**Background**

We build low driverless vehicles that run under a goods rack, pick it up and carry it through a warehouse. We need a lift-and-turn module for our 1.5 t vehicle. It raises the rack, and turns it or holds its heading while the vehicle turns below. A camera in the vehicle reads a code on the rack through the middle of the module. We need 300 modules a year.

**Goals**

- Carry 1,500 kg, with its centre up to 150 mm from the axis.
- Lift 60 mm at 10 mm/s, up to 30 cycles an hour in two shifts.
- Turn endlessly both ways at 60°/s. Reach that speed within 2 s, with goods spread over a 1.2 m square.
- Hold the load at any height without power. A broken lead to its end-of-travel sensing must stop the lift.
- Stand level within 1 mm across the table when empty.
- Leave the camera a clear view 90 mm across.

**Constraints**

- The chassis has six M12 bolts on a 472 mm circle, 16.5° to each side of three directions 120° apart. It supports the module only around them. Below this mounting face, 120 mm are free.
- Lowered, nothing may stand more than 225 mm above the mounting face. All of it must fit a 660 mm circle.
- Mass: 100 kg at most.
- The rack adaptor takes eight M8 screws on each of two circles, 315 and 575 mm, at 0, 30, 90, 120, 180, 210, 270 and 300°. They reach 20 mm below the table's face.
- The vehicle supplies 48 V and 24 V, and houses the servo drives and the stop circuit.
- Dusty halls, 0 to 40 °C.
- The maker is a machine shop. It has no moulds or press dies, and fitters assemble each unit by hand at a bench.

---

Heights are from the chassis mounting face, with the table 1 mm below its lower switch point, unless stated.

## What the load does

**1. Design for a load outside the supports.** The payload weighs 14.7 kN and the lifted parts about 0.7 kN. I place three supports at radius 225, each between two chassis bolts.

- Centred, each carries 15.4 / 3 = 5.1 kN.
- With the load 150 off toward one support, that one carries 4.9 × (1 + 2 × 150/225) + 0.25 = 11.7 kN.
- With the load pointing away from it, it carries 4.9 × (1 − 2 × 150/225) + 0.25 = −1.4 kN. It is pulled upward.

Every joint in the load path must therefore hold both ways.

## Lifting around an open centre

**2. Three screws.** The camera rules out a central column. A scissor with 450 arms lying 80 high needs 15.4 × cot 10.2° = 85 kN of thrust. Four screws would share the load only as well as they are levelled; three always share it.

**3. Trapezoidal thread, Tr36 x 6.** Its lead angle is 3.3° and its friction angle about 7° when greased, so the load stays up by itself. A ball screw would leave holding to the brake alone. The price is friction: 16.5 × tan(3.3° + 7.1°) = 3.0 N mm per newton, and about 4 when dry. The phosphor bronze nuts are 78 long. Twelve turns, each π × 33 × 3 = 311 mm², see 11,700 / 3,730 = 3.1 MPa.

**4. Nuts fixed, screws climbing.** The nuts sit in the base plate and the screw tails use the free depth below. The screws turn in sleeves under a carrier plate, which holds both drives. A turn drive on the base would need a shaft that slides 60 mm.

**5. Two taper roller bearings per screw, back to back.** The lower takes the load and the upper the pull. They are 30205, good for roughly 33 kN static.

**6. One motor and one ring gear.** Three motors can fall out of step and jam the carrier. A belt would carry 84 N m / 0.03 m = 2.8 kN, and its stretch would tilt the table. A 156-tooth ring of module 2.5 idles round the opening and meshes with four equal 24-tooth pinions: one on the drive and three on the screws. Moving a pinion by one tooth shifts its screw by 6/24 = 0.25 mm, which levels the table.

## Turning at the edge

**7. A slewing ring as wide as the table.** A small ring round the opening would leave the 575 circle overhanging. A 600 ring takes those screws directly in its rim and stands close to the sleeves. Its load is 14.9 + 4 × 2.2 / 0.562 = 31 kN equivalent, against 240 kN static. Inner teeth of module 5 are cut in the same rim. With 108 teeth and an 18-tooth pinion, the turn drive also stands at radius 225.

**8. A two-layer table.** An 8 mm aluminium disc carries the load to the rim. A rib under the inner holes makes it 16 thick there. A 2 mm stainless sheet covers the disc's screws and service holes. One dowel has a round hole and the other a slot, since aluminium and steel differ by 0.14 mm over 575 mm and 20 K.

## Drives that fit the height

**9. Level motors and mitre gears.** The carrier's underside is at 142. Upright, the lift reducer and motor are 254 long and would end 112 below the mounting face. That leaves 8 mm for a flange, the lower stop and leads. Laid level, each drive turns its torque upward in a 104 mm gear case. The safety nuts named at the end raise the carrier by up to 24 mm, which would leave up to 32: once their length is known, check whether upright drives fit after all.

**10. Lift drive: 1 kW, 3.18 N m, 30:1.**

- Needed: 15.4 kN × 3.0 = 46 N m greased, with the load centred. With it 150 off, two screws bear 8.4 kN each while the third is pulled up: about 52, or 70 dry.
- Given: 3.18 × 30 × 0.88 = 84 N m. The reducer sees 95 of its rated 120.
- Speed: 3,000 / 30 × 6 = 600 mm/min = 10 mm/s.

**11. Turn drive: 400 W, 1.27 N m, 50:1, then 6:1.**

- Inertia: 1,500 × 1.2²/6 + 1,500 × 0.15² = 394 kg m².
- Needed: 394 × 1.05 / 2 s = 207 N m, plus about 60 for friction.
- Given: 1.27 × 50 × 6 × 0.87 = 331 N m, at 3,000 / 300 = 10 rpm = 60°/s.

Both drives share the same gear case, cover, shaft and flange. The mitre gear overhangs the reducer's shaft with 52 / 0.0336 = 1.5 kN at payload and more at peak, so the reducers are ordered with taper rollers for 5 kN radial.

## Stops, switches and leads

**12. Three lines of stop.** Low and high switches answer 60 mm of lift apart. An overtravel switch cuts both drives and lets both brakes close 1 mm above the lower hard stop and 4 mm below the upper one. Lift switches give 24 V while the lift may run, so a broken lead reads as a stop.

**13. Free bows instead of a chain.** With 60 mm of travel, each moving lead is gripped at both ends and hangs in one bow, laid for at least 7.5 diameters. Leads end in sockets on the base. Nothing electric turns with the table.

## Making, at 300 a year

- **Base plate, switch bracket, lift flag (S355), top plate, flange shims (304):** laser-cut; the bracket and flag are bent once. Only the base plate's nut seats need boring.
- **Carrier, table disc (6061-T6):** cut from stress-relieved plate, then milled. The carrier's seats are finished from the top in one set-up.
- **Sleeves, hub, case covers (6061-T6):** turned, with plain round sections.
- **Lift nuts (phosphor bronze), end collars (C45), end washers (11SMnPb30):** turned; nuts and collars are also threaded.
- **Gear cases, reducer flanges (6061-T6):** milled; mating bores open toward the tool.
- **Screws, stop rings, output shafts (42CrMo4):** turned; bearing seats ground.
- **Pinions (16MnCr5), ring gear (42CrMo4):** hobbed and hardened, with seats ground afterwards.
- **Bought:** motors, reducers, mitre gears, slewing ring, bearings, seals, switches, sockets.

## Assembly and service

1. Screw flag and nuts to the base.
2. Build each screw into its sleeve, set the locknut, wind it into its nut and add the end collar.
3. Build both drives, and shim the mitre gears into mesh.
4. Bolt drives and switches to the carrier. Hang it over the base, fix the sockets, then bolt it to the sleeves.
5. Add slewing ring, hub with ring gear, and pinions. Level the slewing ring by pinion teeth.
6. Grease, add disc and top plate, set the overtravel switch and test under load.

With the top plate off, three 70 mm holes in the disc give access to the pinions on the screws.

## Check against the brief

One change, given under the trade-offs against a dropped load, is not yet in the model that follows and holds up its release. So does the base plate's fatigue life, which is still to be worked out.

| Target | Verdict |
|---|---|
| 1,500 kg, 150 off centre | To be load-tested. By calculation the base plate sees at most about 230 MPa, against 355 |
| 60 mm at 10 mm/s | Met: 60 between switches |
| 30 cycles/h, two shifts | Nut wear to be tested. The base plate's fatigue life, at up to 230 MPa in each of 30 × 16 = 480 lifts a day, must be worked out before release |
| Endless, 60°/s within 2 s | Met: 267 N m needed, 331 given |
| Holds without power | Met: self-locking, plus brake |
| Broken lead stops lift | Provided in the wiring; to be tested with the vehicle |
| Level within 1 mm | Tooth steps leave about 0.45; to be tested |
| View 90 across | About 105 as drawn; whether the switch lead keeps its bow over the whole stroke is to be tested |
| 225 above the face | To be checked with the safety nuts; without them 201 at the low switch, over screw heads |
| 120 below | Met: 116 at the lower hard stop |
| 660 circle | Met: 600 |
| 100 kg | Met: 86 estimated |
| Chassis and adaptor holes, 48 V and 24 V | Met: six 13 mm holes on 472, eight free M8 on each of 315 and 575; motors on 48 V, brakes and switches on 24 V |
| Dust, 0 to 40 °C | Bearings and gears are closed off, but the lift threads run open; to be tested. Heat and cold are to be tested too: from 20 to 40 °C the hub grows 0.06 mm more than its bearing, which has 0.04 of play, and from 20 to 0 °C the carrier shrinks 0.13 more than the slewing ring, which has 0.1. If either bearing then runs badly, its seat needs more play |
| 300 a year, no moulds or dies | No moulds or dies: met, every made part is cut, bent or machined. 300 a year: machine and bench hours per module are still to be added up |

Trade-offs I accept, all but the dropped corner and the question to the buyer:

- The screws are the only guide. With the load 150 off centre they are expected to rub one side of their nuts. A nut worn through would drop a corner of the rack, which I do not accept: each needs an unloaded safety nut above it, to catch the load and show the wear. Its length must be worked out; it lengthens the screws and raises the table, for which 225 − 201 = 24 mm are free.
- As such a load turns, a screw passes from push to pull and crosses 0.2 mm of thread play.
- If the adaptor uses only the 315 circle, the disc may sag an estimated 2.3 mm over a 3 mm gap, even with the load centred. The adaptor must use both circles, as the brief has it.
- Eight screw heads stand 4.4 mm above the table, so the adaptor must clear them. This is open: if the buyer says it can't, countersunk screws, let into sheet and disc, must replace them.
- The slewing ring is made to order, and the reducer's 5 kN needs the supplier's confirmation.

design.py (build123d, millimetres) builds the pieces and their assembly, and ends with product, the parts list, where each made piece names the folder of its shop programs. Its other words: bodies: what moves as one, the first standing still; joins: how the copies of a body hold; joints: a tree, each at 0 in the pose drawn; stops: copies that meet at the end of a range; couples: gears, screws, belts and cables; cables: drawn only; order: each copy with the way it comes from, and how far; show: about six seconds of the product at work; stands: false if it is held, hung or bolted down; mounted: what a wall, door or bench holds; part_of: the larger machine; carries: the load of its use; yearly: how many are made in a year; spec: the ratings, loads, sizes and flows of such a product; turn: leaves its place by turning; drives: what moves each axis; tools: tool points with their payload. Part 1 of 3:

FILE: design.py
"""Lift-and-rotate module for an under-ride AGV: 48 V, 1500 kg, 60 mm lift on three screws, endless rotation."""

import math

from build123d import *


# ---- Fits and fasteners
PILOT_PLAY = 0.04  # off the diameter of spigots in bored or turned seats
SLIP_PLAY = 0.03  # off the diameter of keyed seats
CARRIER_PLAY, HUB_PLAY = 0.1, 0.15  # on the diameter, where spigots and rings stand in the carrier's milled seats
K6 = 0.012  # on the diameter of bearing journals
SEAT_PRESS = 0.04  # off the seats of the taper cups in aluminium
GEAR_PRESS = 0.03  # at most, of the mitre gears, which go on at 150 C: it centres them, and their keys carry the torque
LEAD_IN = 0.5
EDGE_BREAK, FINE_BREAK = 0.5, 0.3  # on edges that a hand meets; the fine one on the table disc, on screw holes and on the lift screws' crests
RUN_GAP = 0.1  # between the turning and the standing parts of bought units
PITCH = {4: 0.7, 5: 0.8, 6: 1, 8: 1.25}
TAP_DRILL = {4: 3.3, 5: 4.2, 6: 5, 8: 6.8}
CLEARANCE = {4: 4.5, 5: 5.5, 6: 6.6, 8: 9}
COUNTERBORE = {4: (7.5, 4.5), 6: (11, 6.5), 8: (14, 8.5)}  # diameter, depth
DRILL_POINT = 0.3  # of a 118 degree drill, in its diameters
COUNTERSINK = 2.24  # head of ISO 10642, in screw diameters
KEY_W, WIDE_KEY_W = 6, 8  # DIN 6885, for shafts to 22 and to 30
KEY_H, KEY_IN_SHAFT, KEY_IN_HUB = {6: 6, 8: 7}, {6: 3.5, 8: 4}, {6: 2.8, 8: 3.3}
OILER_D, OILER_L, OILER_SUNK, OILER_PRESS = 6, 6, 0.3, 0.03  # flush ball lubricator, DIN 3410 F

# ---- Layout
SCREW_R = 225  # screws and both drive shafts stand on this circle
SCREW_ANGLES = (-90, 30, 150)
LIFT_ANGLE, TURN_ANGLE = 115, 65
OPENING_D = 185

# ---- Base plate
BASE_Z, BASE_T = 114, 12
BASE_TOP = BASE_Z + BASE_T
BASE_D, BASE_FLAT, BASE_OPENING = 534, 190, 260
CHASSIS_HOLE, CHASSIS_R, CHASSIS_SPREAD = 13, 236, 16.5  # M12 bolts to each side of a nut

# ---- Lift screws and nuts: Tr36 x 6 to ISO 2904, 8H/8c
TR_D, TR_LEAD, TR_ROOT, TR_NUT_BORE, TR_NUT_ROOT = 36, 6, 29, 30, 37
TR_ANGLE, TR_TIP = 30, 2.03  # flank angle; width of the groove's floor, which leaves 0.38 of radial play
NUT_FLANGE_D, NUT_FLANGE_T = 82, 19
NUT_BOSS_D, NUT_ABOVE = 50, 30
NUT_BODY_D, NUT_BELOW = 52, 48
NUT_BOLT_R, NUT_BOLTS, NUT_BOLT_SUNK = 33, 4, 9
NUT_OILER_ANGLE, NUT_OILER_Z = -30, 24.5  # opens into the middle of the thread's groove
COLLAR_D, COLLAR_T = 48, 10
TAIL_D, TAIL_PITCH, TAIL_RELIEF_D, TAIL_RELIEF = 24, 1.5, 21.5, 2.5  # left-hand, so that the nut's friction tightens the collar
SPANNER_HOLE, SPANNER_DEEP, SPANNER_R = 4, 4, 17.5  # for a face spanner
SCREW_Z = COLLAR_T
THREAD_L = 148  # between the screw's two shoulders
THREAD_CHAMFER = 3
RING_Z = SCREW_Z + THREAD_L
RING_D, RING_T = 48, 7
SEAL_LAND_D, RING_STEP_D, RING_STEP = 35, 31, 1
JOURNAL_D, JOURNAL_PITCH = 25, 1.5
LIFT_LOW, LIFT_HIGH = BASE_TOP + NUT_ABOVE - RING_Z, BASE_TOP - NUT_BELOW - COLLAR_T
LOW_TRIP, STROKE = 1, 60  # the lift at which the low switch answers, and from there to the high switch
OVER_LOW, OVER_HIGH = -1, 64  # the lifts at which the overtravel switch loses the flag

# ---- Carrier: 1500 kg on the table tilt its sleeves by 1 mrad, which moves a screw 0.24 in its nut
CARRIER_Z, CARRIER_T, CARRIER_D = 256, 16, 596
CARRIER_TOP = CARRIER_Z + CARRIER_T
PAD_D, PAD_T = 532, 9  # the plate is this much thicker inside its edge
PAD_Z = CARRIER_Z - PAD_T
PAD_NOTCH = 13  # in the pad's edge, round each counterbore for the slewing ring
POCKET_X, POCKET_Y, POCKET_CORNER, TONGUE_X, TONGUE_Y = 150, 130, 10, 41, 184  # the pad gives way to the gear cases

# ---- Sleeves and their bearings
SLEEVE_D, SLEEVE_Z = 82, 166
SLEEVE_L = PAD_Z - SLEEVE_Z
SPIGOT_D, SPIGOT_H = 56, 6  # sleeves and gear cases in the carrier
SLEEVE_BOLT_R, SLEEVE_BOLTS, SLEEVE_TAP = 34.5, 6, 16
LOWER_SEAT, UPPER_SEAT, SLEEVE_WAIST = 26, 62, 44  # shoulders for the two cups
TAPER_OD, TAPER_T, TAPER_B, TAPER_C = 52, 16.25, 15, 13  # bearing 30205
TAPER_ROLLER, TAPER_ROLLERS, TAPER_RACE, TAPER_LEAN, TAPER_APEX, TAPER_REACH = 6.3, 16, 13.856, 11.921, -82.886, 93.196
RING_L = SLEEVE_Z + LOWER_SEAT - TAPER_T - RING_Z
LOCKNUT_Z = SLEEVE_Z + UPPER_SEAT + TAPER_T
LOCKNUT_D, LOCKNUT_T = 38, 7  # KM5
LOCK_THREAD_Z = LOCKNUT_Z - 2.25
SEAL_W = 7

# ---- Pinion seats, the same on screws and drive shafts
SEAT_D, SEAT_Z, HUB_L, SEAT_SHORT = 20, 263, 29, 0.5
SEAT_END = SEAT_Z + HUB_L - SEAT_SHORT
PINION_KEY, KEYWAY_ANGLES = 25, (0, 180)  # a screw has one key; a drive shaft, with three times the torque, has two
PINION_KEY_Z = (SEAT_Z + SEAT_END) / 2
END_TAP = 15
WASHER_D, WASHER_T = 28, 5
PINION_HUB_D, PINION_EDGE = 40, 1  # the hub runs in the sleeve's upper seal; lead-in of hub and teeth

# ---- Gears
PRESSURE_ANGLE, ROOT_BLEND = 20, 0.5  # the pinions' root radius, in modules
LIFT_M, LIFT_PINION_TEETH, SYNC_TEETH, LIFT_BACKLASH = 2.5, 24, 156, 0.125
SYNC_Z, SYNC_T = 274, 12
LIFT_PINION_T = 13
SYNC_LIP_D, SYNC_HOLE, SYNC_HOLE_R, SYNC_HOLES = 273, 28, 165, 12
SYNC_GLUE_GAP = 0.06  # on the diameter: a press would take up the thin bearing's play
SYNC_CLAMP_HOLES = 6  # holes that bolt the blank down for milling and hobbing
TURN_M, TURN_PINION_TEETH, RIM_TEETH, TURN_BACKLASH = 5, 18, 108, 0.2
TURN_TEETH_Z, TURN_PINION_T, TURN_POCKET_D = 287.5, 9.5, 32
RIM_ADDENDUM, RIM_ROOT_R = 0.8, 2.05  # in modules; radius of the gap's round floor
MITRE_M, MITRE_TEETH, MITRE_FACE, MITRE_BACKLASH = 4, 20, 18, 0.1  # 1060 MPa on the flanks at the rated 90 N m, 1340 at the peak
MITRE_TIP_D, MITRE_WEB, MITRE_HUB_D = 83, 31, 44
MITRE_FRONT, MITRE_BACK, MITRE_BOSS_D, MITRE_KEY = 16, 47, 42, 28  # on the upright shaft; front and back from the apex
INPUT_FRONT, INPUT_BACK, INPUT_BOSS_D, INPUT_KEY = 23.5, 60, 32, 32  # on the reducer's shaft
LIFT_REDUCTION, TURN_REDUCTION = 30, 50

# ---- Table
TABLE_D, TABLE_TOP = 600, 310
PLATE_T, DISC_T = 2, 8  # stainless skin, and the disc under it
PLATE_BREAK = 0.4  # the skin's open edges are deburred by this much, and drawn square
DISC_Z = TABLE_TOP - PLATE_T - DISC_T
RIB_BORE, RIB_D, RIB_T = 207, 340, 8  # the disc's rib under the inner holes
SERVICE_HOLE = 70  # under the skin, over each lift pinion
OUTER_PCD, INNER_PCD, TABLE_HOLES, TABLE_TAP = 575, 315, 12, 12
COVER_SCREW_ANGLES = (60, 150, 240, 330)
RIM_SCREW_HOLE, RIM_SCREW_SEAT, RIM_SCREW_SUNK = 7, 12, 4  # ISO 273 coarse under a flat seat, so that each M6 finds its thread in the ring
DOWEL_D, DOWEL_L, DOWEL_IN, DOWEL_ANGLE = 6, 14, 8, 7.5
DOWEL_SLOT_W, DOWEL_SLOT_L = 6.05, 8  # the second dowel's slot points at the first, so that their distance may be 1 off

# ---- Toothed slewing ring, ordered to these sizes from a bearing maker: its outer ring is the table's black rim
RIM_Z, RIM_EDGE = 273.5, 1
SLEW_BORE, SLEW_H, SLEW_SUNK = 520, 16, 2  # the inner ring, which stands in a groove of the carrier
SLEW_Z = CARRIER_TOP - SLEW_SUNK
SLEW_TRACK, SLEW_GAP, SLEW_BALL, SLEW_BALLS, SLEW_BALL_Z = 562, 2, 7, 120, 279.5
SLEW_BOLT_R, SLEW_BOLT_PITCH, SLEW_BOLT_OMITTED = 270, 20, (60, 120)  # no screws over the gear cases
SLEW_SEAL_H, SLEW_LIP = 1.5, 0.3  # the seals, and how far their lips press on the inner ring
NIPPLE_ANGLE, NIPPLE_DEEP, NIPPLE_H, GREASE_WAY = 95, 5.5, 10.5, 3.5
HOME_R, HOME_MARK_D, HOME_MARK_DEEP, HOME_GAP = 291, 9, 3, 1  # the home switch looks at a hole in the rim

# ---- Hub and the sync gear's bearing
HUB_PILOT_D, HUB_PILOT_DEEP, HUB_FLANGE_D, HUB_H, LINER_D, LINER_H = 195, 6, 260, 17, 204, 8
HUB_BOLT_R, HUB_BOLTS, HUB_TAP = 114, 6, 15
THIN_D, THIN_OD, THIN_B, THIN_BALL, THIN_BALLS = 254, 279.4, 12.7, 6.35, 77
RELIEF_BORE, RELIEF_D, RELIEF_DEEP = 263, 285, 1.5  # in the carrier, under the bearing's turning ring
HUB_OILER_ANGLE, HUB_OILER_Z = -75, 13.5

# ---- Gear cases
CASE = 104
CASE_Z = CARRIER_Z - CASE
AXIS_Z = CASE_Z + CASE / 2
CASE_EDGE = 1
CASE_ROOM_D, CASE_INLET_DEEP, CASE_THROAT_D, CASE_THROAT_DEEP = 85, 23.5, 68, 30
UPPER_BEARING = (25, 52, 15, 33.6, 7.9)  # 6205: bore, outside, width, inner ring, ball
LOWER_BEARING = (20, 42, 12, 27, 6.35)  # 6004
BEARING_BALLS, SHIELD_SUNK = 9, 0.3
END_FLOAT = 0.4  # over the 6205, which slides in its H7 seat: weight and tooth thrust keep the shaft down on the 6004
UPPER_BEARING_Z, CASE_LIP_D, CASE_SEAL_D = 238, 37, 40
CASE_SEAL_Z = CARRIER_Z + SPIGOT_H - SEAL_W
CASE_BOLTS, CASE_TAP = [(x, y) for x in (-42, 42) for y in (-24, 24)], 17
PLUG_D, PLUG_PITCH, PLUG_L, PLUG_KEY, PLUG_Z = 16, 1.5, 10, 8, 188  # to fill the case and see the teeth
SHIM_BORE, SHIM_T = 30, 1  # under the 6004, chosen to set the upright gear
LOWER_BEARING_Z = 144
THRUST_RING_D, THRUST_RING_T, GEAR_OVERHANG = 28, 1, 0.2  # DIN 988: takes the upright gear's thrust to the 6004; the hub stands past its seat to meet it
SHAFT_Z, SHAFT_SHOULDER_D = LOWER_BEARING_Z + SEAT_SHORT, 30
COVER_D, COVER_T, COVER_EDGE = 104, 12, 1
COVER_SPIGOT, COVER_BOLT_R, COVER_TAP = 4, 46.5, 10
FLANGE, FLANGE_T, FLANGE_SPIGOT, FLANGE_BORE, FLANGE_PCD, FLANGE_TAP, FLANGE_WEB = 100, 11.5, 4.5, 50, 115, 15, 8
FLANGE_SHIM_T = 0.5  # chosen to set the reducer's gear
REDUCER_AT = CASE / 2 + FLANGE_SHIM_T + FLANGE_T  # the reducer's face, from the upright shaft

# ---- Planetary reducers (size 80: pilot 60, four M6 on 70, shaft 20 x 40) and servo motors (80 frame: pilot 70, holes on 90, shaft 19)
REDUCER_D, REDUCER_L, ADAPTOR_L, REDUCER_SHAFT_L = 80, 100, 28, 40
REDUCER_PILOT_D, REDUCER_PILOT_H, REDUCER_PCD, REDUCER_TAP = 60, 3, 70, 10
REDUCER_ROOM_D, REDUCER_NOSE, REDUCER_STAGES, REDUCER_SUN = 56, 27, 56, 76  # nose and pilot hold two 32005 back to back, which carry the overhung mitre gear
MOTOR, MOTOR_CORNER = 80, 6
STATOR_LENGTHS = (98, 72)  # lift, turn
BRAKE_L, CAP_L, MOTOR_FLANGE_T = 32, 24, 8
MOTOR_PILOT_D, MOTOR_PILOT_H, MOTOR_PCD, MOTOR_SHAFT_D, MOTOR_SHAFT_L, MOTOR_TAP = 70, 3, 90, 19, 35, 12
MAGNET_D, ACCESS_D, MOTOR_KEY, MOTOR_KEY_Z = 44, 10, 20, 21
TAIL_SHAFT_D, BRAKE_DISC_D, CODE_DISC_D = 12, 56, 36
OUTLET_W, OUTLET_H = 44, 13  # terminal box under the motor's rear end
OUTLET_CORNER, OUTLET_PITCH = 26, 16  # its two leads leave through a corner that is cut at 45 degrees
POWER_CABLES, ENCODER_CABLE, SENSOR_CABLE, TRUNK_CABLE = (10, 8.5), 6, 3.5, 5

# ---- Switches, brackets and sockets
SHEET_T, BEND_R, SHEET_CORNER = 3, 3, 3
BRACKET_W, BRACKET_H, FOOT_L, FOOT_HOLE_Y, FOOT_HOLE_X = 46, 100, 28, 19, 11
BRACKET_X, BRACKET_Y = 2, 190
SWITCH = (12, 35, 17, 4)  # M12 x 1: thread, length, nut across flats, nut's height
HOME_SWITCH = (8, 30, 13, 4)  # M8 x 1
SWITCH_PITCH, SWITCH_GAP, SWITCH_TAIL = 1, 2, 4
SWITCH_SIDE = 2.5  # across this gap, a switch sees the flag until its edge lies so far beside the switch's axis
SWITCH_TRAVEL = 4  # of the overtravel switch in its slot, where it is set against the lower stop
SWITCH_X, LOW_SWITCH_Z = 11, 238
JUNCTION = (36, 16, 30)
JUNCTION_Z, JUNCTION_SCREW_X, JUNCTION_SCREW_UP = 203, 12, 8
FLAG_Y, FLAG_W, FLAG_TAB, FLAG_TAB_X, FLAG_SKIRT, FLAG_STEM_X = 174, 60, 7, 20, 29, -1
FLAG_H = LOW_SWITCH_Z + LOW_TRIP - SWITCH_SIDE - BASE_TOP
FLAG_SOCKET_UP = 17.5
POWER_SOCKET = (25, 30, 23, 30, 22, 20, 34)  # M23: panel thread, nut, plug's thread, body, its height, gland, its reach
SIGNAL_SOCKET = (16, 19, 12, 20, 18, 15, 26)  # M12 A
POWER_SOCKET_AT, ENCODER_SOCKET_AT, GLAND_ANGLE = (108, 132), (68, 136), 60  # on the +x side; the glands point forward and outward
SOCKET_PITCH, SOCKET_NUT_T, SOCKET_PLAY, SOCKET_FLAT, SOCKET_NOSE = 1.5, 3, 0.5, 1, 10
CLIP_AT, CLIP_TAP = (35, 156), 13  # the P-clip that holds the switches' lead under the carrier
CLIP_W, CLIP_T, CLIP_LINER, CLIP_LINER_W, CLIP_BEND, CLIP_SCREW_X, CLIP_END = 12, 0.8, 1.5, 14.4, 1.5, 11.5, 17.5

BOTTOM = (Align.CENTER, Align.CENTER, Align.MIN)
TOP = (Align.CENTER, Align.CENTER, Align.MAX)
FLIP = Rot(180, 0, 0)


# ---- Sketch helpers
def polar(r, degrees):
    return r * math.cos(math.radians(degrees)), r * math.sin(math.radians(degrees))


def round_about(r, count, start=0, centre=(0, 0)):
    """Places spread evenly on a circle."""
    return [(centre[0] + x, centre[1] + y) for x, y in (polar(r, start + 360 * k / count) for k in range(count))]


def chamfered(rows):
    """Rows (diameter, z) or (diameter, z, chamfer) of a closed section, as points (radius, z)."""
    corners, points = [Vector(row[0] / 2, row[1]) for row in rows], []
    for k, row in enumerate(rows):
        if len(row) > 2:
            points += [corners[k] + (corners[(k + step) % len(rows)] - corners[k]).normalized() * row[2] for step in (-1, 1)]
        else:
            points.append(corners[k])
    return [(p.X, p.Y) for p in points]


def half_section(rows):
    """The half section of a turned piece, to revolve about z."""
    with BuildSketch(Plane.XZ, mode=Mode.PRIVATE) as half:
        Polygon(*chamfered(rows), align=None)
    return half.sketch


def tube_section(bore, outside, z0, z1, edge=0.3):
    return half_section([(outside, z0, edge), (outside, z1, edge), (bore, z1, edge), (bore, z0, edge)])


def involute_half_angle(module, teeth, r, thicker):
    """Half of the angle that an outer tooth fills at radius r, in degrees."""
    pitch_r, alpha = module * teeth / 2, math.radians(PRESSURE_ANGLE)
    at_r = math.acos(min(1, pitch_r * math.cos(alpha) / r))
    return math.degrees((math.pi * module / 2 + thicker) / (2 * pitch_r) + math.tan(alpha) - alpha - math.tan(at_r) + at_r)


def spur_outline(module, teeth, backlash, z, start=0):
    """The outline of a spur gear at height z, with a tooth at the angle start. Each flank is one arc on a gear with many teeth, two on one with few."""
    pitch_r = module * teeth / 2
    tip, root = pitch_r + module, pitch_r - 1.25 * module
    foot = max(root, pitch_r * math.cos(math.radians(PRESSURE_ANGLE)))
    steps = 2 if foot == root else 4
    radii = [foot + (tip - foot) * (k / steps) ** (steps / 4 + 0.5) for k in range(steps + 1)]
    flank = [(r, involute_half_angle(module, teeth, r, -backlash)) for r in radii]
    blend = ROOT_BLEND * module if foot > root else 0
    blend_top, root_from = math.sqrt(root * (root + 2 * blend)), flank[0][1] + math.degrees(math.asin(blend / (root + blend)))
    pitch, edges = 360 / teeth, []
    for k in range(teeth):
        at = start + k * pitch
        for side in (-1, 1):
            points = [polar(r, at + side * half) for r, half in flank]
            edges += [Edge.make_three_point_arc(*points[i : i + 3]) for i in range(0, steps, 2)]
            if blend:
                under = Vector(polar(blend_top, at + side * flank[0][1]))
                edges += [Edge.make_line(under, points[0]), Edge.make_tangent_arc(under, -under, polar(root, at + side * root_from))]
        edges.append(Edge.make_three_point_arc(*(polar(tip, at + side * flank[-1][1]) for side in (-1, 0, 1))))
        edges.append(Edge.make_three_point_arc(*(polar(root, at + a) for a in (root_from, pitch / 2, pitch - root_from))))
    return Pos(0, 0, z) * Face(Wire(edges))


def rim_gap():
    """The +y half of the rim's tooth gap on the x axis: the flank's tip, middle and end, and the middle of the round floor."""
    pitch_r = TURN_M * RIM_TEETH / 2
    tip = pitch_r - RIM_ADDENDUM * TURN_M

    def flank(r):
        return Vector(polar(r, involute_half_angle(TURN_M, RIM_TEETH, r, TURN_BACKLASH)))

    def floor_centre(r):
        along = (flank(r + 0.01) - flank(r)).normalized()
        return flank(r) + Vector(along.Y, -along.X) * RIM_ROOT_R

    end = min((pitch_r + TURN_M + k / 200 for k in range(200)), key=lambda r: abs(floor_centre(r).Y))
    return [(p.X, p.Y) for p in (flank(tip), flank((tip + end) / 2), flank(end))] + [(floor_centre(end).X + RIM_ROOT_R, 0)]


def rim_teeth_outline(z):
    tip, middle, end, floor = rim_gap()
    pitch, edges = 360 / RIM_TEETH, []
    for k in range(RIM_TEETH):
        def at(point, side=1, further=0):
            return Vector(point[0], side * point[1]).rotate(Axis.Z, (k + further) * pitch)

        edges += [Edge.make_three_point_arc(at(tip, side), at(middle, side), at(end, side)) for side in (-1, 1)]
        edges.append(Edge.make_three_point_arc(at(end, -1), at(floor), at(end)))
        edges.append(Edge.make_three_point_arc(at(tip), at((math.hypot(*tip), 0), further=0.5), at(tip, -1, 1)))
    return Pos(0, 0, z) * Face(Wire(edges))


def groove_half_width(floor_d, d):
    return TR_TIP / 2 + abs(d - floor_d) / 2 * math.tan(math.radians(TR_ANGLE / 2))


def thread_groove(floor_d, mouth_d, break_d=None):
    """One turn of a trapezoidal thread's groove, which starts on +x at z = 0. From break_d on, its flanks open at 45 degrees."""
    flank = [(d / 2, groove_half_width(floor_d, d)) for d in (floor_d, break_d or mouth_d)]
    if break_d:
        flank.append((mouth_d / 2, flank[-1][1] + (mouth_d - break_d) / 2))
    with BuildPart(mode=Mode.PRIVATE) as groove:
        with BuildLine() as path:
            Helix(TR_LEAD, TR_LEAD, floor_d / 2)
        with BuildSketch(Plane.XZ):
            Polygon(*[(r, -half) for r, half in flank], *reversed(flank), align=None)
        sweep(path=path.line, is_frenet=True)
    return groove.part


def drilled_deep(size, tapped):
    """Depth of the tap drill under a blind thread."""
    return tapped + 3 * PITCH[size]


def blind_threads(size, tapped, plane, places):
    """The room of blind tapped holes that go into a plane, to subtract."""
    with BuildPart(plane, mode=Mode.PRIVATE) as holes:
        with Locations(*places):
            Cylinder(size / 2, tapped, align=TOP)
            Cylinder(TAP_DRILL[size] / 2, drilled_deep(size, tapped), align=TOP)
    return holes.part


def recess(d, deep):
    """The room of a flat pilot recess under z = 0, with its lead-in, to subtract."""
    with BuildPart(mode=Mode.PRIVATE) as room:
        revolve(half_section([(0, 0), (d + 2 * LEAD_IN, 0), (d, -LEAD_IN), (d, -deep), (0, -deep)]), Axis.Z)
    return room.part


def shaft_keyway(length, z, d=SEAT_D, wide=KEY_W):
    """The floor of a closed keyway on the +x side of a seat, to extrude outward."""
    with BuildSketch(Plane.YZ.offset(d / 2 - KEY_IN_SHAFT[wide]), mode=Mode.PRIVATE) as floor:
        with Locations((0, z)):
            SlotOverall(length, wide, rotation=90)
    return floor.sketch


def hub_keyway(z, d=SEAT_D, wide=KEY_W, angles=(0,)):
    with BuildSketch(Plane.XY.offset(z), mode=Mode.PRIVATE) as way:
        for angle in angles:
            Rectangle(d / 2 + KEY_IN_HUB[wide], wide, rotation=angle, align=(Align.MIN, Align.CENTER))
    return way.sketch


def radial_plane(angle, z):
    """A plane through the axis, which looks outward at this angle and height."""
    return Plane((0, 0, z), z_dir=(*polar(1, angle), 0))


def flatted_circle(d, flat_angle):
    """A socket's thread, or its hole: a flat keeps it from turning."""
    with BuildSketch(mode=Mode.PRIVATE) as outline:
        Circle(d / 2)
        with Locations(polar(d / 2 - SOCKET_FLAT, flat_angle)):
            Rectangle(d, d, rotation=flat_angle, align=(Align.MIN, Align.CENTER), mode=Mode.SUBTRACT)
    return outline.sketch


def square_corners(pcd):
    return round_about(pcd / 2, 4, 45)


# ---- Base
NUT_PLACES = [polar(SCREW_R, a) for a in SCREW_ANGLES]
NUT_BOLT_PLACES = [p for a in SCREW_ANGLES for p in round_about(NUT_BOLT_R, NUT_BOLTS, a, polar(SCREW_R, a))]
CHASSIS_PLACES = [polar(CHASSIS_R, a + side * CHASSIS_SPREAD) for a in SCREW_ANGLES for side in (-1, 1)]
FLAG_BOLT_PLACES = [(side * FOOT_HOLE_X, FLAG_Y - FOOT_HOLE_Y) for side in (-1, 1)]
SIDES = (-1, 1)  # of the lift drive and the turn drive
GLAND_ANGLES = [side * (90 - GLAND_ANGLE) - 90 for side in SIDES]
SOCKET_HOLES = [(side * x, y, sizes[0] + SOCKET_PLAY, angle + 180) for sizes, (x, y) in ((POWER_SOCKET, POWER_SOCKET_AT), (SIGNAL_SOCKET, ENCODER_SOCKET_AT)) for side, angle in zip(SIDES, GLAND_ANGLES)]


def make_base_plate():
    with BuildPart() as plate:
        with BuildSketch():
            RegularPolygon(BASE_FLAT, 3, major_radius=False, rotation=SCREW_ANGLES[0])
            Circle(BASE_D / 2, mode=Mode.INTERSECT)
            Circle(BASE_OPENING / 2, mode=Mode.SUBTRACT)
        extrude(amount=BASE_T)
        chamfer(plate.edges().filter_by(Plane.XY), EDGE_BREAK)
        with BuildSketch():
            for x, y, d, flat_angle in SOCKET_HOLES:
                add(Pos(x, y) * flatted_circle(d, flat_angle))
        extrude(amount=BASE_T, mode=Mode.SUBTRACT)
        with Locations(Plane.XY.offset(BASE_T)):
            with Locations(*NUT_PLACES):
                CounterSinkHole(NUT_BODY_D / 2, NUT_BODY_D / 2 + LEAD_IN, counter_sink_angle=90)
            with Locations(*CHASSIS_PLACES):
                CounterSinkHole(CHASSIS_HOLE / 2, CHASSIS_HOLE / 2 + EDGE_BREAK, counter_sink_angle=90)
        for d, edge, places in ((CHASSIS_HOLE, EDGE_BREAK, CHASSIS_PLACES), (6, FINE_BREAK, NUT_BOLT_PLACES), (5, FINE_BREAK, FLAG_BOLT_PLACES)):
            with Locations(*[Pos(*p) * FLIP for p in places]):
                CounterSinkHole(d / 2, d / 2 + edge, counter_sink_angle=90)
    return plate.part


NUT_MOUTH = (TR_NUT_ROOT - TR_NUT_BORE) / 2 + LEAD_IN
NUT_OUTSIDE = [(NUT_BODY_D - PILOT_PLAY, -NUT_BELOW, 1), (NUT_BODY_D - PILOT_PLAY, 0), (NUT_FLANGE_D, 0, LEAD_IN), (NUT_FLANGE_D, NUT_FLANGE_T, 1), (NUT_BOSS_D, NUT_FLANGE_T), (NUT_BOSS_D, NUT_ABOVE, LEAD_IN)]
NUT_INSIDE = [(TR_NUT_BORE + 2 * NUT_MOUTH, NUT_ABOVE), (TR_NUT_BORE, NUT_ABOVE - THREAD_CHAMFER), (TR_NUT_BORE, THREAD_CHAMFER - NUT_BELOW), (TR_NUT_BORE + 2 * NUT_MOUTH, -NUT_BELOW)]
NUT_GROOVE_Z = (SCREW_Z - BASE_TOP + TR_LEAD / 2) % TR_LEAD  # on +x the nut's groove faces the screw's crest


def make_lift_nut():
    groove = thread_groove(TR_NUT_ROOT, TR_NUT_BORE - 0.4)
    with BuildPart() as nut:
        revolve(half_section(NUT_OUTSIDE + NUT_INSIDE), Axis.Z)
        for turn in range(-NUT_BELOW // TR_LEAD - 2, NUT_ABOVE // TR_LEAD):
            add(Pos(0, 0, NUT_GROOVE_Z + turn * TR_LEAD) * groove, mode=Mode.SUBTRACT)
        with Locations((0, 0, NUT_FLANGE_T)):
            with PolarLocations(NUT_BOLT_R, NUT_BOLTS):
                CounterBoreHole(CLEARANCE[6] / 2, COUNTERBORE[6][0] / 2, NUT_BOLT_SUNK)
        with Locations(radial_plane(NUT_OILER_ANGLE, NUT_OILER_Z)):  # the lubricator feeds the thread
            Cylinder(OILER_D / 2, NUT_BOSS_D, align=BOTTOM, mode=Mode.SUBTRACT)
    return nut.part


def bent_foot(width):
    """The foot and the bend of a bracket: the foot lies on z = 0 toward -y, and the upright's outer face is y = 0."""
    outer = BEND_R + SHEET_T
    with BuildPart(mode=Mode.PRIVATE) as foot:
        with BuildSketch(Plane.YZ):
            with Locations((-outer, outer)):
                Circle(outer)
                Circle(BEND_R, mode=Mode.SUBTRACT)
                Rectangle(outer, outer, align=(Align.MIN, Align.MAX), mode=Mode.INTERSECT)
        extrude(amount=width / 2, both=True)
        with BuildSketch() as flat:
            with Locations((0, -outer)):
                Rectangle(width, FOOT_L - outer, align=(Align.CENTER, Align.MAX))
            fillet(flat.vertices().group_by(Axis.Y)[0], SHEET_CORNER)
            with Locations((-FOOT_HOLE_X, -FOOT_HOLE_Y), (FOOT_HOLE_X, -FOOT_HOLE_Y)):
                Circle(CLEARANCE[5] / 2, mode=Mode.SUBTRACT)
        extrude(amount=SHEET_T)
    return foot.part


def upright_outline(corners, holes, slots=()):
    """A bracket's upright: corners (x, height) from +x round to -x, holes (x, height, diameter), and upright slots (x, height, width, travel)."""
    start = BEND_R + SHEET_T
    with BuildSketch(Plane.XZ, mode=Mode.PRIVATE) as upright:
        Polygon((corners[0][0], start), *corners, (corners[-1][0], start), align=None)
        fillet([v for v in upright.vertices() if v.Y > start + 1], SHEET_CORNER)
        for x, height, d in holes:
            with Locations((x, height)):
                Circle(d / 2, mode=Mode.SUBTRACT)
        for x, height, wide, travel in slots:
            with Locations((x, height)):
                SlotCenterToCenter(travel, wide, rotation=90, mode=Mode.SUBTRACT)
    return upright.sketch


OVER_SWITCH_Z = BASE_TOP + FLAG_H + SWITCH_SIDE - OVER_HIGH
SWITCH_PLACES = ((SWITCH_X, LOW_SWITCH_Z), (SWITCH_X, LOW_SWITCH_Z - FLAG_TAB - 2 * SWITCH_SIDE - STROKE), (-SWITCH_X, OVER_SWITCH_Z))  # low, high, overtravel
VANE_FROM = OVER_SWITCH_Z + OVER_LOW + SWITCH_SIDE - BASE_TOP
FLAG_CORNERS = [(FLAG_W / 2, FLAG_SKIRT), (-FLAG_TAB_X, FLAG_SKIRT), (-FLAG_TAB_X, VANE_FROM), (FLAG_STEM_X, VANE_FROM), (FLAG_STEM_X, FLAG_H - FLAG_TAB), (FLAG_TAB_X, FLAG_H - FLAG_TAB), (FLAG_TAB_X, FLAG_H), (-FLAG_W / 2, FLAG_H)]
FLAG_HOLES = [(0, FLAG_SOCKET_UP, SIGNAL_SOCKET[0] + SOCKET_PLAY)]
BRACKET_CORNERS = [(BRACKET_W / 2, BRACKET_H), (-BRACKET_W / 2, BRACKET_H)]
SWITCH_HOLES = [(x - BRACKET_X, CARRIER_Z - z, SWITCH[0] + LEAD_IN) for x, z in SWITCH_PLACES]
BRACKET_HOLES = SWITCH_HOLES[:2] + [(side * JUNCTION_SCREW_X, CARRIER_Z - JUNCTION_Z - JUNCTION_SCREW_UP, CLEARANCE[4]) for side in (-1, 1)]
BRACKET_SLOTS = [(*SWITCH_HOLES[2], SWITCH_TRAVEL)]


def make_lift_flag():
    """Stands on the base. The low and high switches meet the edges of its tab; the overtravel switch runs along its stem."""
    with BuildPart() as flag:
        add(bent_foot(FLAG_W))
        extrude(upright_outline(FLAG_CORNERS, FLAG_HOLES), SHEET_T, dir=(0, -1, 0))
    return flag.part


def make_switch_bracket():
    with BuildPart() as bracket:
        add(bent_foot(BRACKET_W))
        extrude(upright_outline(BRACKET_CORNERS, BRACKET_HOLES, BRACKET_SLOTS), SHEET_T, dir=(0, -1, 0))
    return bracket.part


# ---- Screw units
SCREW_L = SEAT_END - SCREW_Z
SCREW_TAIL = [(TAIL_D, -COLLAR_T, 1), (TAIL_D, -TAIL_RELIEF), (TAIL_RELIEF_D, -TAIL_RELIEF), (TAIL_RELIEF_D, 0), (TR_ROOT - LEAD_IN, 0)]
SCREW_CREST = [(TR_D, THREAD_CHAMFER), (TR_D, THREAD_L - THREAD_CHAMFER), (TR_ROOT - LEAD_IN, THREAD_L)]
SCREW_HEAD = [(JOURNAL_D + K6, THREAD_L), (JOURNAL_D + K6, LOCK_THREAD_Z - SCREW_Z - 1), (JOURNAL_D, LOCK_THREAD_Z - SCREW_Z), (JOURNAL_D, SEAT_Z - SCREW_Z, 1), (SEAT_D - SLIP_PLAY, SEAT_Z - SCREW_Z), (SEAT_D - SLIP_PLAY, SCREW_L, LEAD_IN)]
SCREW_SECTION = [(0, -COLLAR_T), *SCREW_TAIL, *SCREW_CREST, *SCREW_HEAD, (0, SCREW_L)]
CREST_BREAK_D = TR_D - 2 * FINE_BREAK


def make_lift_screw():
    groove = thread_groove(TR_ROOT, TR_D + 0.4, CREST_BREAK_D)
    with BuildPart() as screw:
        revolve(half_section(SCREW_SECTION), Axis.Z)
        for turn in range(-1, THREAD_L // TR_LEAD + 1):
            add(Pos(0, 0, turn * TR_LEAD) * groove, mode=Mode.SUBTRACT)
        extrude(shaft_keyway(PINION_KEY, PINION_KEY_Z - SCREW_Z), KEY_W, mode=Mode.SUBTRACT)
        add(blind_threads(6, END_TAP, Plane.XY.offset(SCREW_L), [(0, 0)]), mode=Mode.SUBTRACT)
    return screw.part


def countersunk_bore(size, z, into):
    """Rows from the mouth of a countersink at z to the clearance hole."""
    return [(COUNTERSINK * size, z), (CLEARANCE[size], z + into * (COUNTERSINK * size - CLEARANCE[size]) / 2)]


COLLAR_OUTSIDE = [(COLLAR_D, 0, 1.5), (COLLAR_D, COLLAR_T, 1)]
SPANNER_PLACES = round_about(SPANNER_R, 2)


def make_end_collar():
    """Screws on to the lift screw's tail, and meets the nut at the top of the lift."""
    with BuildPart() as collar:
        revolve(half_section([*COLLAR_OUTSIDE, (TAIL_D, COLLAR_T, LEAD_IN), (TAIL_D, 0, LEAD_IN)]), Axis.Z)
        with Locations(*SPANNER_PLACES):
            Cylinder(SPANNER_HOLE / 2, SPANNER_DEEP, align=BOTTOM, mode=Mode.SUBTRACT)
    return collar.part


RING_OUTSIDE = [(RING_D, 0, LEAD_IN), (RING_D, RING_T, LEAD_IN), (SEAL_LAND_D, RING_T), (SEAL_LAND_D, RING_L - RING_STEP - 2), (SEAL_LAND_D - 2, RING_L - RING_STEP), (RING_STEP_D, RING_L - RING_STEP), (RING_STEP_D, RING_L)]
RING_BORE = JOURNAL_D + K6 + SLIP_PLAY
RING_INSIDE = [(RING_BORE, RING_L, LEAD_IN), (RING_BORE, 0, LEAD_IN)]


def make_stop_ring():
    """Carries the lower cone, runs in the lip seal, and meets the nut at the bottom of the lift."""
    with BuildPart() as ring:
        revolve(half_section(RING_OUTSIDE + RING_INSIDE), Axis.Z)
    return ring.part


SLEEVE_OUTSIDE = [(SLEEVE_D, 0, 1.5), (SLEEVE_D, SLEEVE_L, LEAD_IN), (SPIGOT_D - CARRIER_PLAY, SLEEVE_L), (SPIGOT_D - CARRIER_PLAY, SLEEVE_L + SPIGOT_H, LEAD_IN)]
CUP_SEAT_D = TAPER_OD - SEAT_PRESS
SLEEVE_INSIDE = [(CUP_SEAT_D, SLEEVE_L + SPIGOT_H, LEAD_IN), (CUP_SEAT_D, UPPER_SEAT), (SLEEVE_WAIST, UPPER_SEAT), (SLEEVE_WAIST, LOWER_SEAT), (CUP_SEAT_D, LOWER_SEAT), (CUP_SEAT_D, 0, LEAD_IN)]
SLEEVE_BOLT_PLACES = round_about(SLEEVE_BOLT_R, SLEEVE_BOLTS, 30)


def make_sleeve():
    with BuildPart() as sleeve:
        revolve(half_section(SLEEVE_OUTSIDE + SLEEVE_INSIDE), Axis.Z)
        add(blind_threads(6, SLEEVE_TAP, Plane.XY.offset(SLEEVE_L), SLEEVE_BOLT_PLACES), mode=Mode.SUBTRACT)
    return sleeve.part


WASHER_SECTION = [(CLEARANCE[6], 0), (WASHER_D, 0), (WASHER_D, WASHER_T, LEAD_IN), *countersunk_bore(6, WASHER_T, -1)]


def make_end_washer():
    with BuildPart() as washer:
        revolve(half_section(WASHER_SECTION), Axis.Z)
    return washer.part


# ---- Lift gears
def pinion_blank(module, teeth, z, thick):
    """A pinion's outside, from its hub's foot to the top of its teeth, which start at the height z."""
    tip = module * (teeth + 2)
    return [(PINION_HUB_D, 0, PINION_EDGE), (PINION_HUB_D, z), (tip, z, PINION_EDGE), (tip, z + thick)]


LIFT_TEETH_UP, TURN_TEETH_UP = SYNC_Z + (SYNC_T - LIFT_PINION_T) / 2 - SEAT_Z, TURN_TEETH_Z - SEAT_Z
LIFT_BLANK = [*pinion_blank(LIFT_M, LIFT_PINION_TEETH, LIFT_TEETH_UP, LIFT_PINION_T), (PINION_HUB_D, LIFT_TEETH_UP + LIFT_PINION_T), (PINION_HUB_D, HUB_L, LEAD_IN), (SEAT_D, HUB_L), (SEAT_D, 0, LEAD_IN)]
TURN_BLANK = [*pinion_blank(TURN_M, TURN_PINION_TEETH, TURN_TEETH_UP, TURN_PINION_T), (TURN_POCKET_D, TURN_TEETH_UP + TURN_PINION_T), (TURN_POCKET_D, HUB_L), (SEAT_D, HUB_L), (SEAT_D, 0, LEAD_IN)]


def keyed_pinion(blank, module, teeth, backlash):
    with BuildPart() as pinion:
        revolve(half_section(blank), Axis.Z)
        extrude(spur_outline(module, teeth, backlash, 0), 2 * HUB_L, dir=(0, 0, 1), mode=Mode.INTERSECT)
        extrude(hub_keyway(0, angles=KEYWAY_ANGLES), HUB_L, mode=Mode.SUBTRACT)
    return pinion.part


def make_lift_pinion():  # on the three screws and on the lift drive
    return keyed_pinion(LIFT_BLANK, LIFT_M, LIFT_PINION_TEETH, LIFT_BACKLASH)


def make_turn_pinion():
    return keyed_pinion(TURN_BLANK, TURN_M, TURN_PINION_TEETH, TURN_BACKLASH)


SYNC_SEAT = CARRIER_TOP + THIN_B - SYNC_Z


def make_sync_gear():
    """Idles round the hub, and makes the three screws turn as one. Its lip lies on its bearing."""
    with BuildPart() as gear:
        extrude(spur_outline(LIFT_M, SYNC_TEETH, LIFT_BACKLASH, 0, start=180 / SYNC_TEETH), SYNC_T, dir=(0, 0, 1))
        revolve(half_section([(0, 0), (THIN_OD + SYNC_GLUE_GAP + 2 * LEAD_IN, 0), (THIN_OD + SYNC_GLUE_GAP, LEAD_IN), (THIN_OD + SYNC_GLUE_GAP, SYNC_SEAT), (SYNC_LIP_D, SYNC_SEAT), (SYNC_LIP_D, SYNC_T), (0, SYNC_T)]), Axis.Z, mode=Mode.SUBTRACT)
        with PolarLocations(SYNC_HOLE_R, SYNC_HOLES):
            Hole(SYNC_HOLE / 2)
        with PolarLocations(SYNC_HOLE_R, SYNC_CLAMP_HOLES, 180 / SYNC_HOLES):
            Hole(CLEARANCE[8] / 2)
    return gear.part


# ---- Carrier
DRIVE_PLACES = [polar(SCREW_R, a) for a in (LIFT_ANGLE, TURN_ANGLE)]
CARRIER_SLEEVE_BOLTS = [p for a in SCREW_ANGLES for p in round_about(SLEEVE_BOLT_R, SLEEVE_BOLTS, a + 30, polar(SCREW_R, a))]
CARRIER_CASE_BOLTS = [(x + u, y + v) for x, y in DRIVE_PLACES for u, v in CASE_BOLTS]
SLEW_BOLT_PLACES = [polar(SLEW_BOLT_R, a) for a in range(0, 360, SLEW_BOLT_PITCH) if a not in SLEW_BOLT_OMITTED]
HUB_BOLT_PLACES = round_about(HUB_BOLT_R, HUB_BOLTS)
BRACKET_BOLT_PLACES = [(BRACKET_X + side * FOOT_HOLE_X, BRACKET_Y + FOOT_HOLE_Y) for side in (-1, 1)]
CLIP_BOLT_PLACE = (CLIP_AT[0] - CLIP_SCREW_X, CLIP_AT[1])
HOME_SWITCH_PLACE, NIPPLE_PLACE = (0, HOME_R), polar(SLEW_BOLT_R, NIPPLE_ANGLE)
CARRIER_EDGE = 1
GROOVE_BORE, GROOVE_D = SLEW_BORE - 2, SLEW_TRACK - SLEW_GAP + CARRIER_PLAY
CARRIER_SUNK = {size: COUNTERBORE[size][1] + SLEW_SUNK for size in (6, 8)}  # these screws' heads lie lower than the slewing ring
POCKET_CORNERS = [(POCKET_X, CARRIER_D / 2), (POCKET_X, POCKET_Y), (TONGUE_X, POCKET_Y), (TONGUE_X, TONGUE_Y)]


def ring_groove(bore, outside, z, deep, edge=0):
    """The section of a groove that goes down from the height z, with a lead-in on its outer wall."""
    mouth = [(outside, z - edge), (outside + 2 * edge, z)] if edge else [(outside, z)]
    return half_section([(bore, z), (bore, z - deep), (outside, z - deep), *mouth])


def make_carrier():
    """The load comes in through the slewing ring at its edge, close to the three sleeves."""
    with BuildPart() as carrier:
        with BuildSketch() as pad:
            Circle(PAD_D / 2)
            with BuildSketch(mode=Mode.PRIVATE) as pocket:
                Polygon(*[(-x, y) for x, y in POCKET_CORNERS], *reversed(POCKET_CORNERS), align=None)
                fillet(pocket.vertices(), POCKET_CORNER)
            add(pocket.sketch, mode=Mode.SUBTRACT)
        extrude(pad.sketch, PAD_T, dir=(0, 0, -1))
        revolve(half_section([(0, 0), (CARRIER_D, 0, CARRIER_EDGE), (CARRIER_D, CARRIER_T, CARRIER_EDGE), (0, CARRIER_T)]), Axis.Z)
        add(Pos(0, 0, CARRIER_T) * recess(HUB_PILOT_D, HUB_PILOT_DEEP), mode=Mode.SUBTRACT)
        with Locations((0, 0, CARRIER_T - HUB_PILOT_DEEP)):
            CounterSinkHole(OPENING_D / 2, OPENING_D / 2 + EDGE_BREAK, counter_sink_angle=90)
        chamfer(carrier.edges().group_by(Axis.Z)[0], EDGE_BREAK)
        revolve(ring_groove(RELIEF_BORE, RELIEF_D, CARRIER_T, RELIEF_DEEP), Axis.Z, mode=Mode.SUBTRACT)
        revolve(ring_groove(GROOVE_BORE, GROOVE_D, CARRIER_T, SLEW_SUNK, LEAD_IN), Axis.Z, mode=Mode.SUBTRACT)
        add(blind_threads(6, HUB_TAP, Plane.XY.offset(CARRIER_T), HUB_BOLT_PLACES), mode=Mode.SUBTRACT)
        add(Pos(*CLIP_BOLT_PLACE, -PAD_T) * FLIP * blind_threads(5, CLIP_TAP, Plane.XY, [(0, 0)]), mode=Mode.SUBTRACT)
        with Locations((0, 0, CARRIER_T)):
            with Locations(*NUT_PLACES):
                CounterSinkHole(SPIGOT_D / 2, SPIGOT_D / 2 + LEAD_IN, counter_sink_angle=90)
            for size, places in ((6, CARRIER_SLEEVE_BOLTS), (8, CARRIER_CASE_BOLTS)):
                with Locations(*places):
                    CounterBoreHole(CLEARANCE[size] / 2, COUNTERBORE[size][0] / 2, CARRIER_SUNK[size])
            for size, places in ((5, BRACKET_BOLT_PLACES), (6, [NIPPLE_PLACE]), (HOME_SWITCH[0], [HOME_SWITCH_PLACE])):
                with Locations(*places):
                    Hole(size / 2)
        for z, places in ((-PAD_T, NUT_PLACES), (0, DRIVE_PLACES)):
            with Locations(*[Pos(*p, z) * FLIP for p in places]):
                CounterSinkHole(SPIGOT_D / 2, SPIGOT_D / 2 + LEAD_IN, counter_sink_angle=90)
        with Locations(*[Pos(*p, -PAD_T) * FLIP for p in SLEW_BOLT_PLACES]):
            CounterSinkHole(PAD_NOTCH / 2, PAD_NOTCH / 2 + EDGE_BREAK, PAD_T, 90)
        with Locations(*[Pos(*p) * FLIP for p in SLEW_BOLT_PLACES]):
            CounterSinkHole(COUNTERBORE[6][0] / 2, COUNTERBORE[6][0] / 2 + FINE_BREAK, COUNTERBORE[6][1], 90)
            Hole(CLEARANCE[6] / 2)
    return carrier.part


HUB_BELOW, HUB_ABOVE = HUB_PILOT_DEEP - LEAD_IN, HUB_H + LINER_H
HUB_OUTSIDE = [(HUB_PILOT_D - HUB_PLAY, -HUB_BELOW, LEAD_IN), (HUB_PILOT_D - HUB_PLAY, 0), (THIN_D - PILOT_PLAY, 0, LEAD_IN), (THIN_D - PILOT_PLAY, THIN_B), (HUB_FLANGE_D, THIN_B), (HUB_FLANGE_D, HUB_H), (LINER_D, HUB_H), (LINER_D, HUB_ABOVE, LEAD_IN)]
HUB_INSIDE = [(OPENING_D, HUB_ABOVE, LEAD_IN), (OPENING_D, -HUB_BELOW, LEAD_IN)]
HUB_OILER_DEEP = OILER_L + 1.5
HUB_OILER_FLOOR = OPENING_D / 2 + HUB_OILER_DEEP


def make_hub():
    """Holds the sync gear's bearing down on the carrier. Its liner and the disc's rib close the gear room like a labyrinth."""
    with BuildPart() as hub:
        revolve(half_section(HUB_OUTSIDE + HUB_INSIDE), Axis.Z)
        with Locations(*[(x, y, HUB_H) for x, y in HUB_BOLT_PLACES]):
            CounterSinkHole(CLEARANCE[6] / 2, COUNTERSINK * 6 / 2, counter_sink_angle=90)
        with Locations(radial_plane(HUB_OILER_ANGLE, HUB_OILER_Z)):  # the lubricator, and its way to the bearing
            Cylinder(OILER_D / 2, HUB_OILER_FLOOR, align=BOTTOM, mode=Mode.SUBTRACT)
            with Locations((0, 0, HUB_OILER_FLOOR)):
                Cone(OILER_D / 2, 0, DRILL_POINT * OILER_D, align=BOTTOM, mode=Mode.SUBTRACT)
            Cylinder(GREASE_WAY / 2, HUB_FLANGE_D, align=BOTTOM, mode=Mode.SUBTRACT)
    return hub.part


# ---- Gear cases
ROOM_DEEP = UPPER_BEARING_Z - CASE_Z
SEAT_DEEP = ROOM_DEEP + UPPER_BEARING[2] + END_FLOAT
CASE_INSIDE = [(CASE_ROOM_D, 0, LEAD_IN), (CASE_ROOM_D, ROOM_DEEP), (UPPER_BEARING[1], ROOM_DEEP, LEAD_IN), (UPPER_BEARING[1], SEAT_DEEP), (CASE_LIP_D, SEAT_DEEP), (CASE_LIP_D, CASE_SEAL_Z - CASE_Z), (CASE_SEAL_D, CASE_SEAL_Z - CASE_Z), (CASE_SEAL_D, CASE + SPIGOT_H, LEAD_IN)]
CASE_BACK = Plane.XZ.offset(CASE / 2).shift_origin((0, -CASE / 2, CASE / 2))

def make_gear_case():
    """Turns the level drive upward: the reducer enters at -y, the output shaft leaves at the top."""
    with BuildPart() as case:
        with BuildSketch() as square:
            Rectangle(CASE, CASE)
            chamfer(square.vertices(), CASE_EDGE)
        extrude(amount=CASE)
        chamfer(case.edges().filter_by(Plane.XY), EDGE_BREAK)
        with Locations((0, 0, CASE)):
            Cylinder((SPIGOT_D - CARRIER_PLAY) / 2, SPIGOT_H, align=BOTTOM)
        chamfer(case.edges().sort_by(Axis.Z)[-1], LEAD_IN)
        revolve(half_section([(0, -1), (CASE_ROOM_D + 2, -1), (CASE_ROOM_D + 2, 0), *CASE_INSIDE, (CASE_SEAL_D + 2, CASE + SPIGOT_H), (0, CASE + SPIGOT_H + 1)]), Axis.Z, mode=Mode.SUBTRACT)
        add(CASE_BACK * recess(CASE_ROOM_D, CASE_INLET_DEEP), mode=Mode.SUBTRACT)
        with Locations(CASE_BACK):
            Cylinder(CASE_THROAT_D / 2, CASE_THROAT_DEEP, align=TOP, mode=Mode.SUBTRACT)
        with Locations(radial_plane(180, PLUG_Z - CASE_Z)):
            Cylinder(PLUG_D / 2, CASE, align=BOTTOM, mode=Mode.SUBTRACT)
        add(blind_threads(6, FLANGE_TAP, CASE_BACK, square_corners(FLANGE_PCD)), mode=Mode.SUBTRACT)
        add(blind_threads(8, CASE_TAP, Plane.XY.offset(CASE), CASE_BOLTS), mode=Mode.SUBTRACT)
        add(blind_threads(4, COVER_TAP, -Plane.XY, square_corners(2 * COVER_BOLT_R)), mode=Mode.SUBTRACT)
    return case.part


COVER_Z = CASE_Z - COVER_T
COVER_SEAT = LOWER_BEARING_Z - SHIM_T - COVER_Z
COVER_OUTSIDE = [(COVER_D, 0, COVER_EDGE), (COVER_D, COVER_T), (CASE_ROOM_D - PILOT_PLAY, COVER_T), (CASE_ROOM_D - PILOT_PLAY, COVER_T + COVER_SPIGOT, LEAD_IN)]
COVER_INSIDE = [(LOWER_BEARING[1], COVER_T + COVER_SPIGOT, LEAD_IN), (LOWER_BEARING[1], COVER_SEAT)]
COVER_SECTION = [(0, 0), *COVER_OUTSIDE, *COVER_INSIDE, (0, COVER_SEAT)]


def make_case_cover():
    with BuildPart() as cover:
        revolve(half_section(COVER_SECTION), Axis.Z)
        with Locations(-Plane.XY):
            with Locations(*square_corners(2 * COVER_BOLT_R)):
                CounterBoreHole(CLEARANCE[4] / 2, COUNTERBORE[4][0] / 2, COUNTERBORE[4][1])
    return cover.part


def cut_square(z, size=MOTOR):
    """The outline of a motor or a flange."""
    with BuildSketch(Plane.XY.offset(z), mode=Mode.PRIVATE) as outline:
        Rectangle(size, size)
        chamfer(outline.vertices(), MOTOR_CORNER)
    return outline.sketch


FLANGE_TOP, FLANGE_PILOT_DEEP, FLANGE_SHIM_BORE = FLANGE_T + FLANGE_SPIGOT, REDUCER_PILOT_H + 1, CASE_ROOM_D + 1


def make_reducer_flange():
    """Carries the reducer, which lies against z = 0, and closes the opening through which its gear goes in."""
    with BuildPart() as flange:
        extrude(cut_square(0, FLANGE), FLANGE_T)
        Cylinder((CASE_ROOM_D - PILOT_PLAY) / 2, FLANGE_TOP, align=BOTTOM)
        chamfer(flange.edges().sort_by(Axis.Z)[-1], LEAD_IN)
        Hole(FLANGE_BORE / 2)
        add(FLIP * recess(REDUCER_PILOT_D, FLANGE_PILOT_DEEP), mode=Mode.SUBTRACT)
        with Locations(*square_corners(FLANGE_PCD)):
            Hole(CLEARANCE[6] / 2)
        with Locations(*[(x, y, FLANGE_TOP) for x, y in square_corners(REDUCER_PCD)]):
            CounterBoreHole(CLEARANCE[6] / 2, COUNTERBORE[6][0] / 2, FLANGE_TOP - FLANGE_WEB)
    return flange.part


def make_flange_shim():
    with BuildPart() as shim:
        extrude(cut_square(0, FLANGE), FLANGE_SHIM_T)
        Hole(FLANGE_SHIM_BORE / 2)
        with Locations(*square_corners(FLANGE_PCD)):
            Hole(CLEARANCE[6] / 2)
    return shim.part


SHAFT_L = SEAT_END - SHAFT_Z
GEAR_SEAT_D, GEAR_SEAT_FROM, GEAR_SEAT_TO = JOURNAL_D + GEAR_PRESS, AXIS_Z - MITRE_BACK + GEAR_OVERHANG - SHAFT_Z, AXIS_Z - MITRE_FRONT - SHAFT_Z
SHAFT_LOWER = [(SEAT_D + K6, 0, LEAD_IN), (SEAT_D + K6, GEAR_SEAT_FROM), (GEAR_SEAT_D, GEAR_SEAT_FROM, LEAD_IN), (GEAR_SEAT_D, GEAR_SEAT_TO), (SHAFT_SHOULDER_D, GEAR_SEAT_TO, LEAD_IN)]
SHAFT_UPPER = [(SHAFT_SHOULDER_D, UPPER_BEARING_Z - SHAFT_Z, LEAD_IN), (JOURNAL_D + K6, UPPER_BEARING_Z - SHAFT_Z), (JOURNAL_D + K6, SEAT_Z - SHAFT_Z, 1), (SEAT_D - SLIP_PLAY, SEAT_Z - SHAFT_Z), (SEAT_D - SLIP_PLAY, SHAFT_L, LEAD_IN)]
SHAFT_SECTION = [(0, 0), *SHAFT_LOWER, *SHAFT_UPPER, (0, SHAFT_L)]
MITRE_KEY_Z = AXIS_Z - (MITRE_FRONT + MITRE_BACK) / 2


def make_output_shaft():
    with BuildPart() as shaft:
        revolve(half_section(SHAFT_SECTION), Axis.Z)
        extrude(shaft_keyway(MITRE_KEY, MITRE_KEY_Z - SHAFT_Z, JOURNAL_D, WIDE_KEY_W), WIDE_KEY_W, mode=Mode.SUBTRACT)
        for angle in KEYWAY_ANGLES:
            extrude(Rot(0, 0, angle) * shaft_keyway(PINION_KEY, PINION_KEY_Z - SHAFT_Z), KEY_W, mode=Mode.SUBTRACT)
        add(blind_threads(6, END_TAP, Plane.XY.offset(SHAFT_L), [(0, 0)]), mode=Mode.SUBTRACT)
    return shaft.part


# ---- Table
OUTER_HOLES, INNER_HOLES = (round_about(pcd / 2, TABLE_HOLES) for pcd in (OUTER_PCD, INNER_PCD))
COVER_SCREW_PLACES = [polar(pcd / 2, a) for pcd in (OUTER_PCD, INNER_PCD) for a in COVER_SCREW_ANGLES]
FREE_HOLES = [p for p in OUTER_HOLES + INNER_HOLES if p not in COVER_SCREW_PLACES]
RIM_SCREW_PLACES, DOWEL_PLACES = round_about(OUTER_PCD / 2, TABLE_HOLES, 180 / TABLE_HOLES), round_about(OUTER_PCD / 2, 2, DOWEL_ANGLE)


def make_table_disc():
    """Lies on the slewing ring with a milled face. It sags 2.3 if the whole load stands on its inner holes, over a gap of 3."""
    with BuildPart() as disc:
        Cylinder(TABLE_D / 2, DISC_T, align=BOTTOM)
        Hole(OPENING_D / 2)
        chamfer(disc.edges().group_by(Axis.Z)[0], FINE_BREAK)
        revolve(ring_groove(RIB_BORE, RIB_D, 0, RIB_T), Axis.Z)
        with BuildSketch():  # one dowel places the disc, and the other, in a slot, keeps it from turning
            with Locations(DOWEL_PLACES[0]):
                Circle((DOWEL_D + SLIP_PLAY) / 2)
            with Locations(DOWEL_PLACES[1]):
                SlotOverall(DOWEL_SLOT_L, DOWEL_SLOT_W, rotation=DOWEL_ANGLE)
        extrude(amount=DISC_T, mode=Mode.SUBTRACT)
        chamfer(disc.edges(Select.LAST).group_by(Axis.Z)[0], LEAD_IN)
        with Locations((0, 0, DISC_T)):
            with Locations(*RIM_SCREW_PLACES):
                CounterBoreHole(RIM_SCREW_HOLE / 2, RIM_SCREW_SEAT / 2, RIM_SCREW_SUNK)
            for d, places in ((CLEARANCE[8], OUTER_HOLES), (8, INNER_HOLES)):
                with Locations(*places):
                    Hole(d / 2)
            with Locations(*NUT_PLACES):  # gears are greased, and lift pinions drawn and reset, through these
                Hole(SERVICE_HOLE / 2)
    return disc.part


def make_top_plate():
    """The table's skin. Eight M8 holes of each circle are free for the rack carrier, whose screws may go 20 deep."""
    with BuildPart() as plate:
        with BuildSketch():
            Circle(TABLE_D / 2)
            Circle(OPENING_D / 2, mode=Mode.SUBTRACT)
            with Locations(*OUTER_HOLES, *INNER_HOLES):
                Circle(CLEARANCE[8] / 2, mode=Mode.SUBTRACT)
        extrude(amount=PLATE_T)
    return plate.part


# ---- Bought bearings, seals and gears
def make_taper_cup():
    slope = math.tan(math.radians(TAPER_RACE))
    with BuildPart() as ring:
        Cylinder(TAPER_OD / 2, TAPER_C, align=BOTTOM)
        fillet(ring.edges().filter_by(GeomType.CIRCLE).sort_by(Axis.Z)[0], 1)
        Cone(0.04 - TAPER_APEX * slope, 0.04 + (TAPER_C - TAPER_APEX) * slope, TAPER_C, align=BOTTOM, mode=Mode.SUBTRACT)
    return ring.part
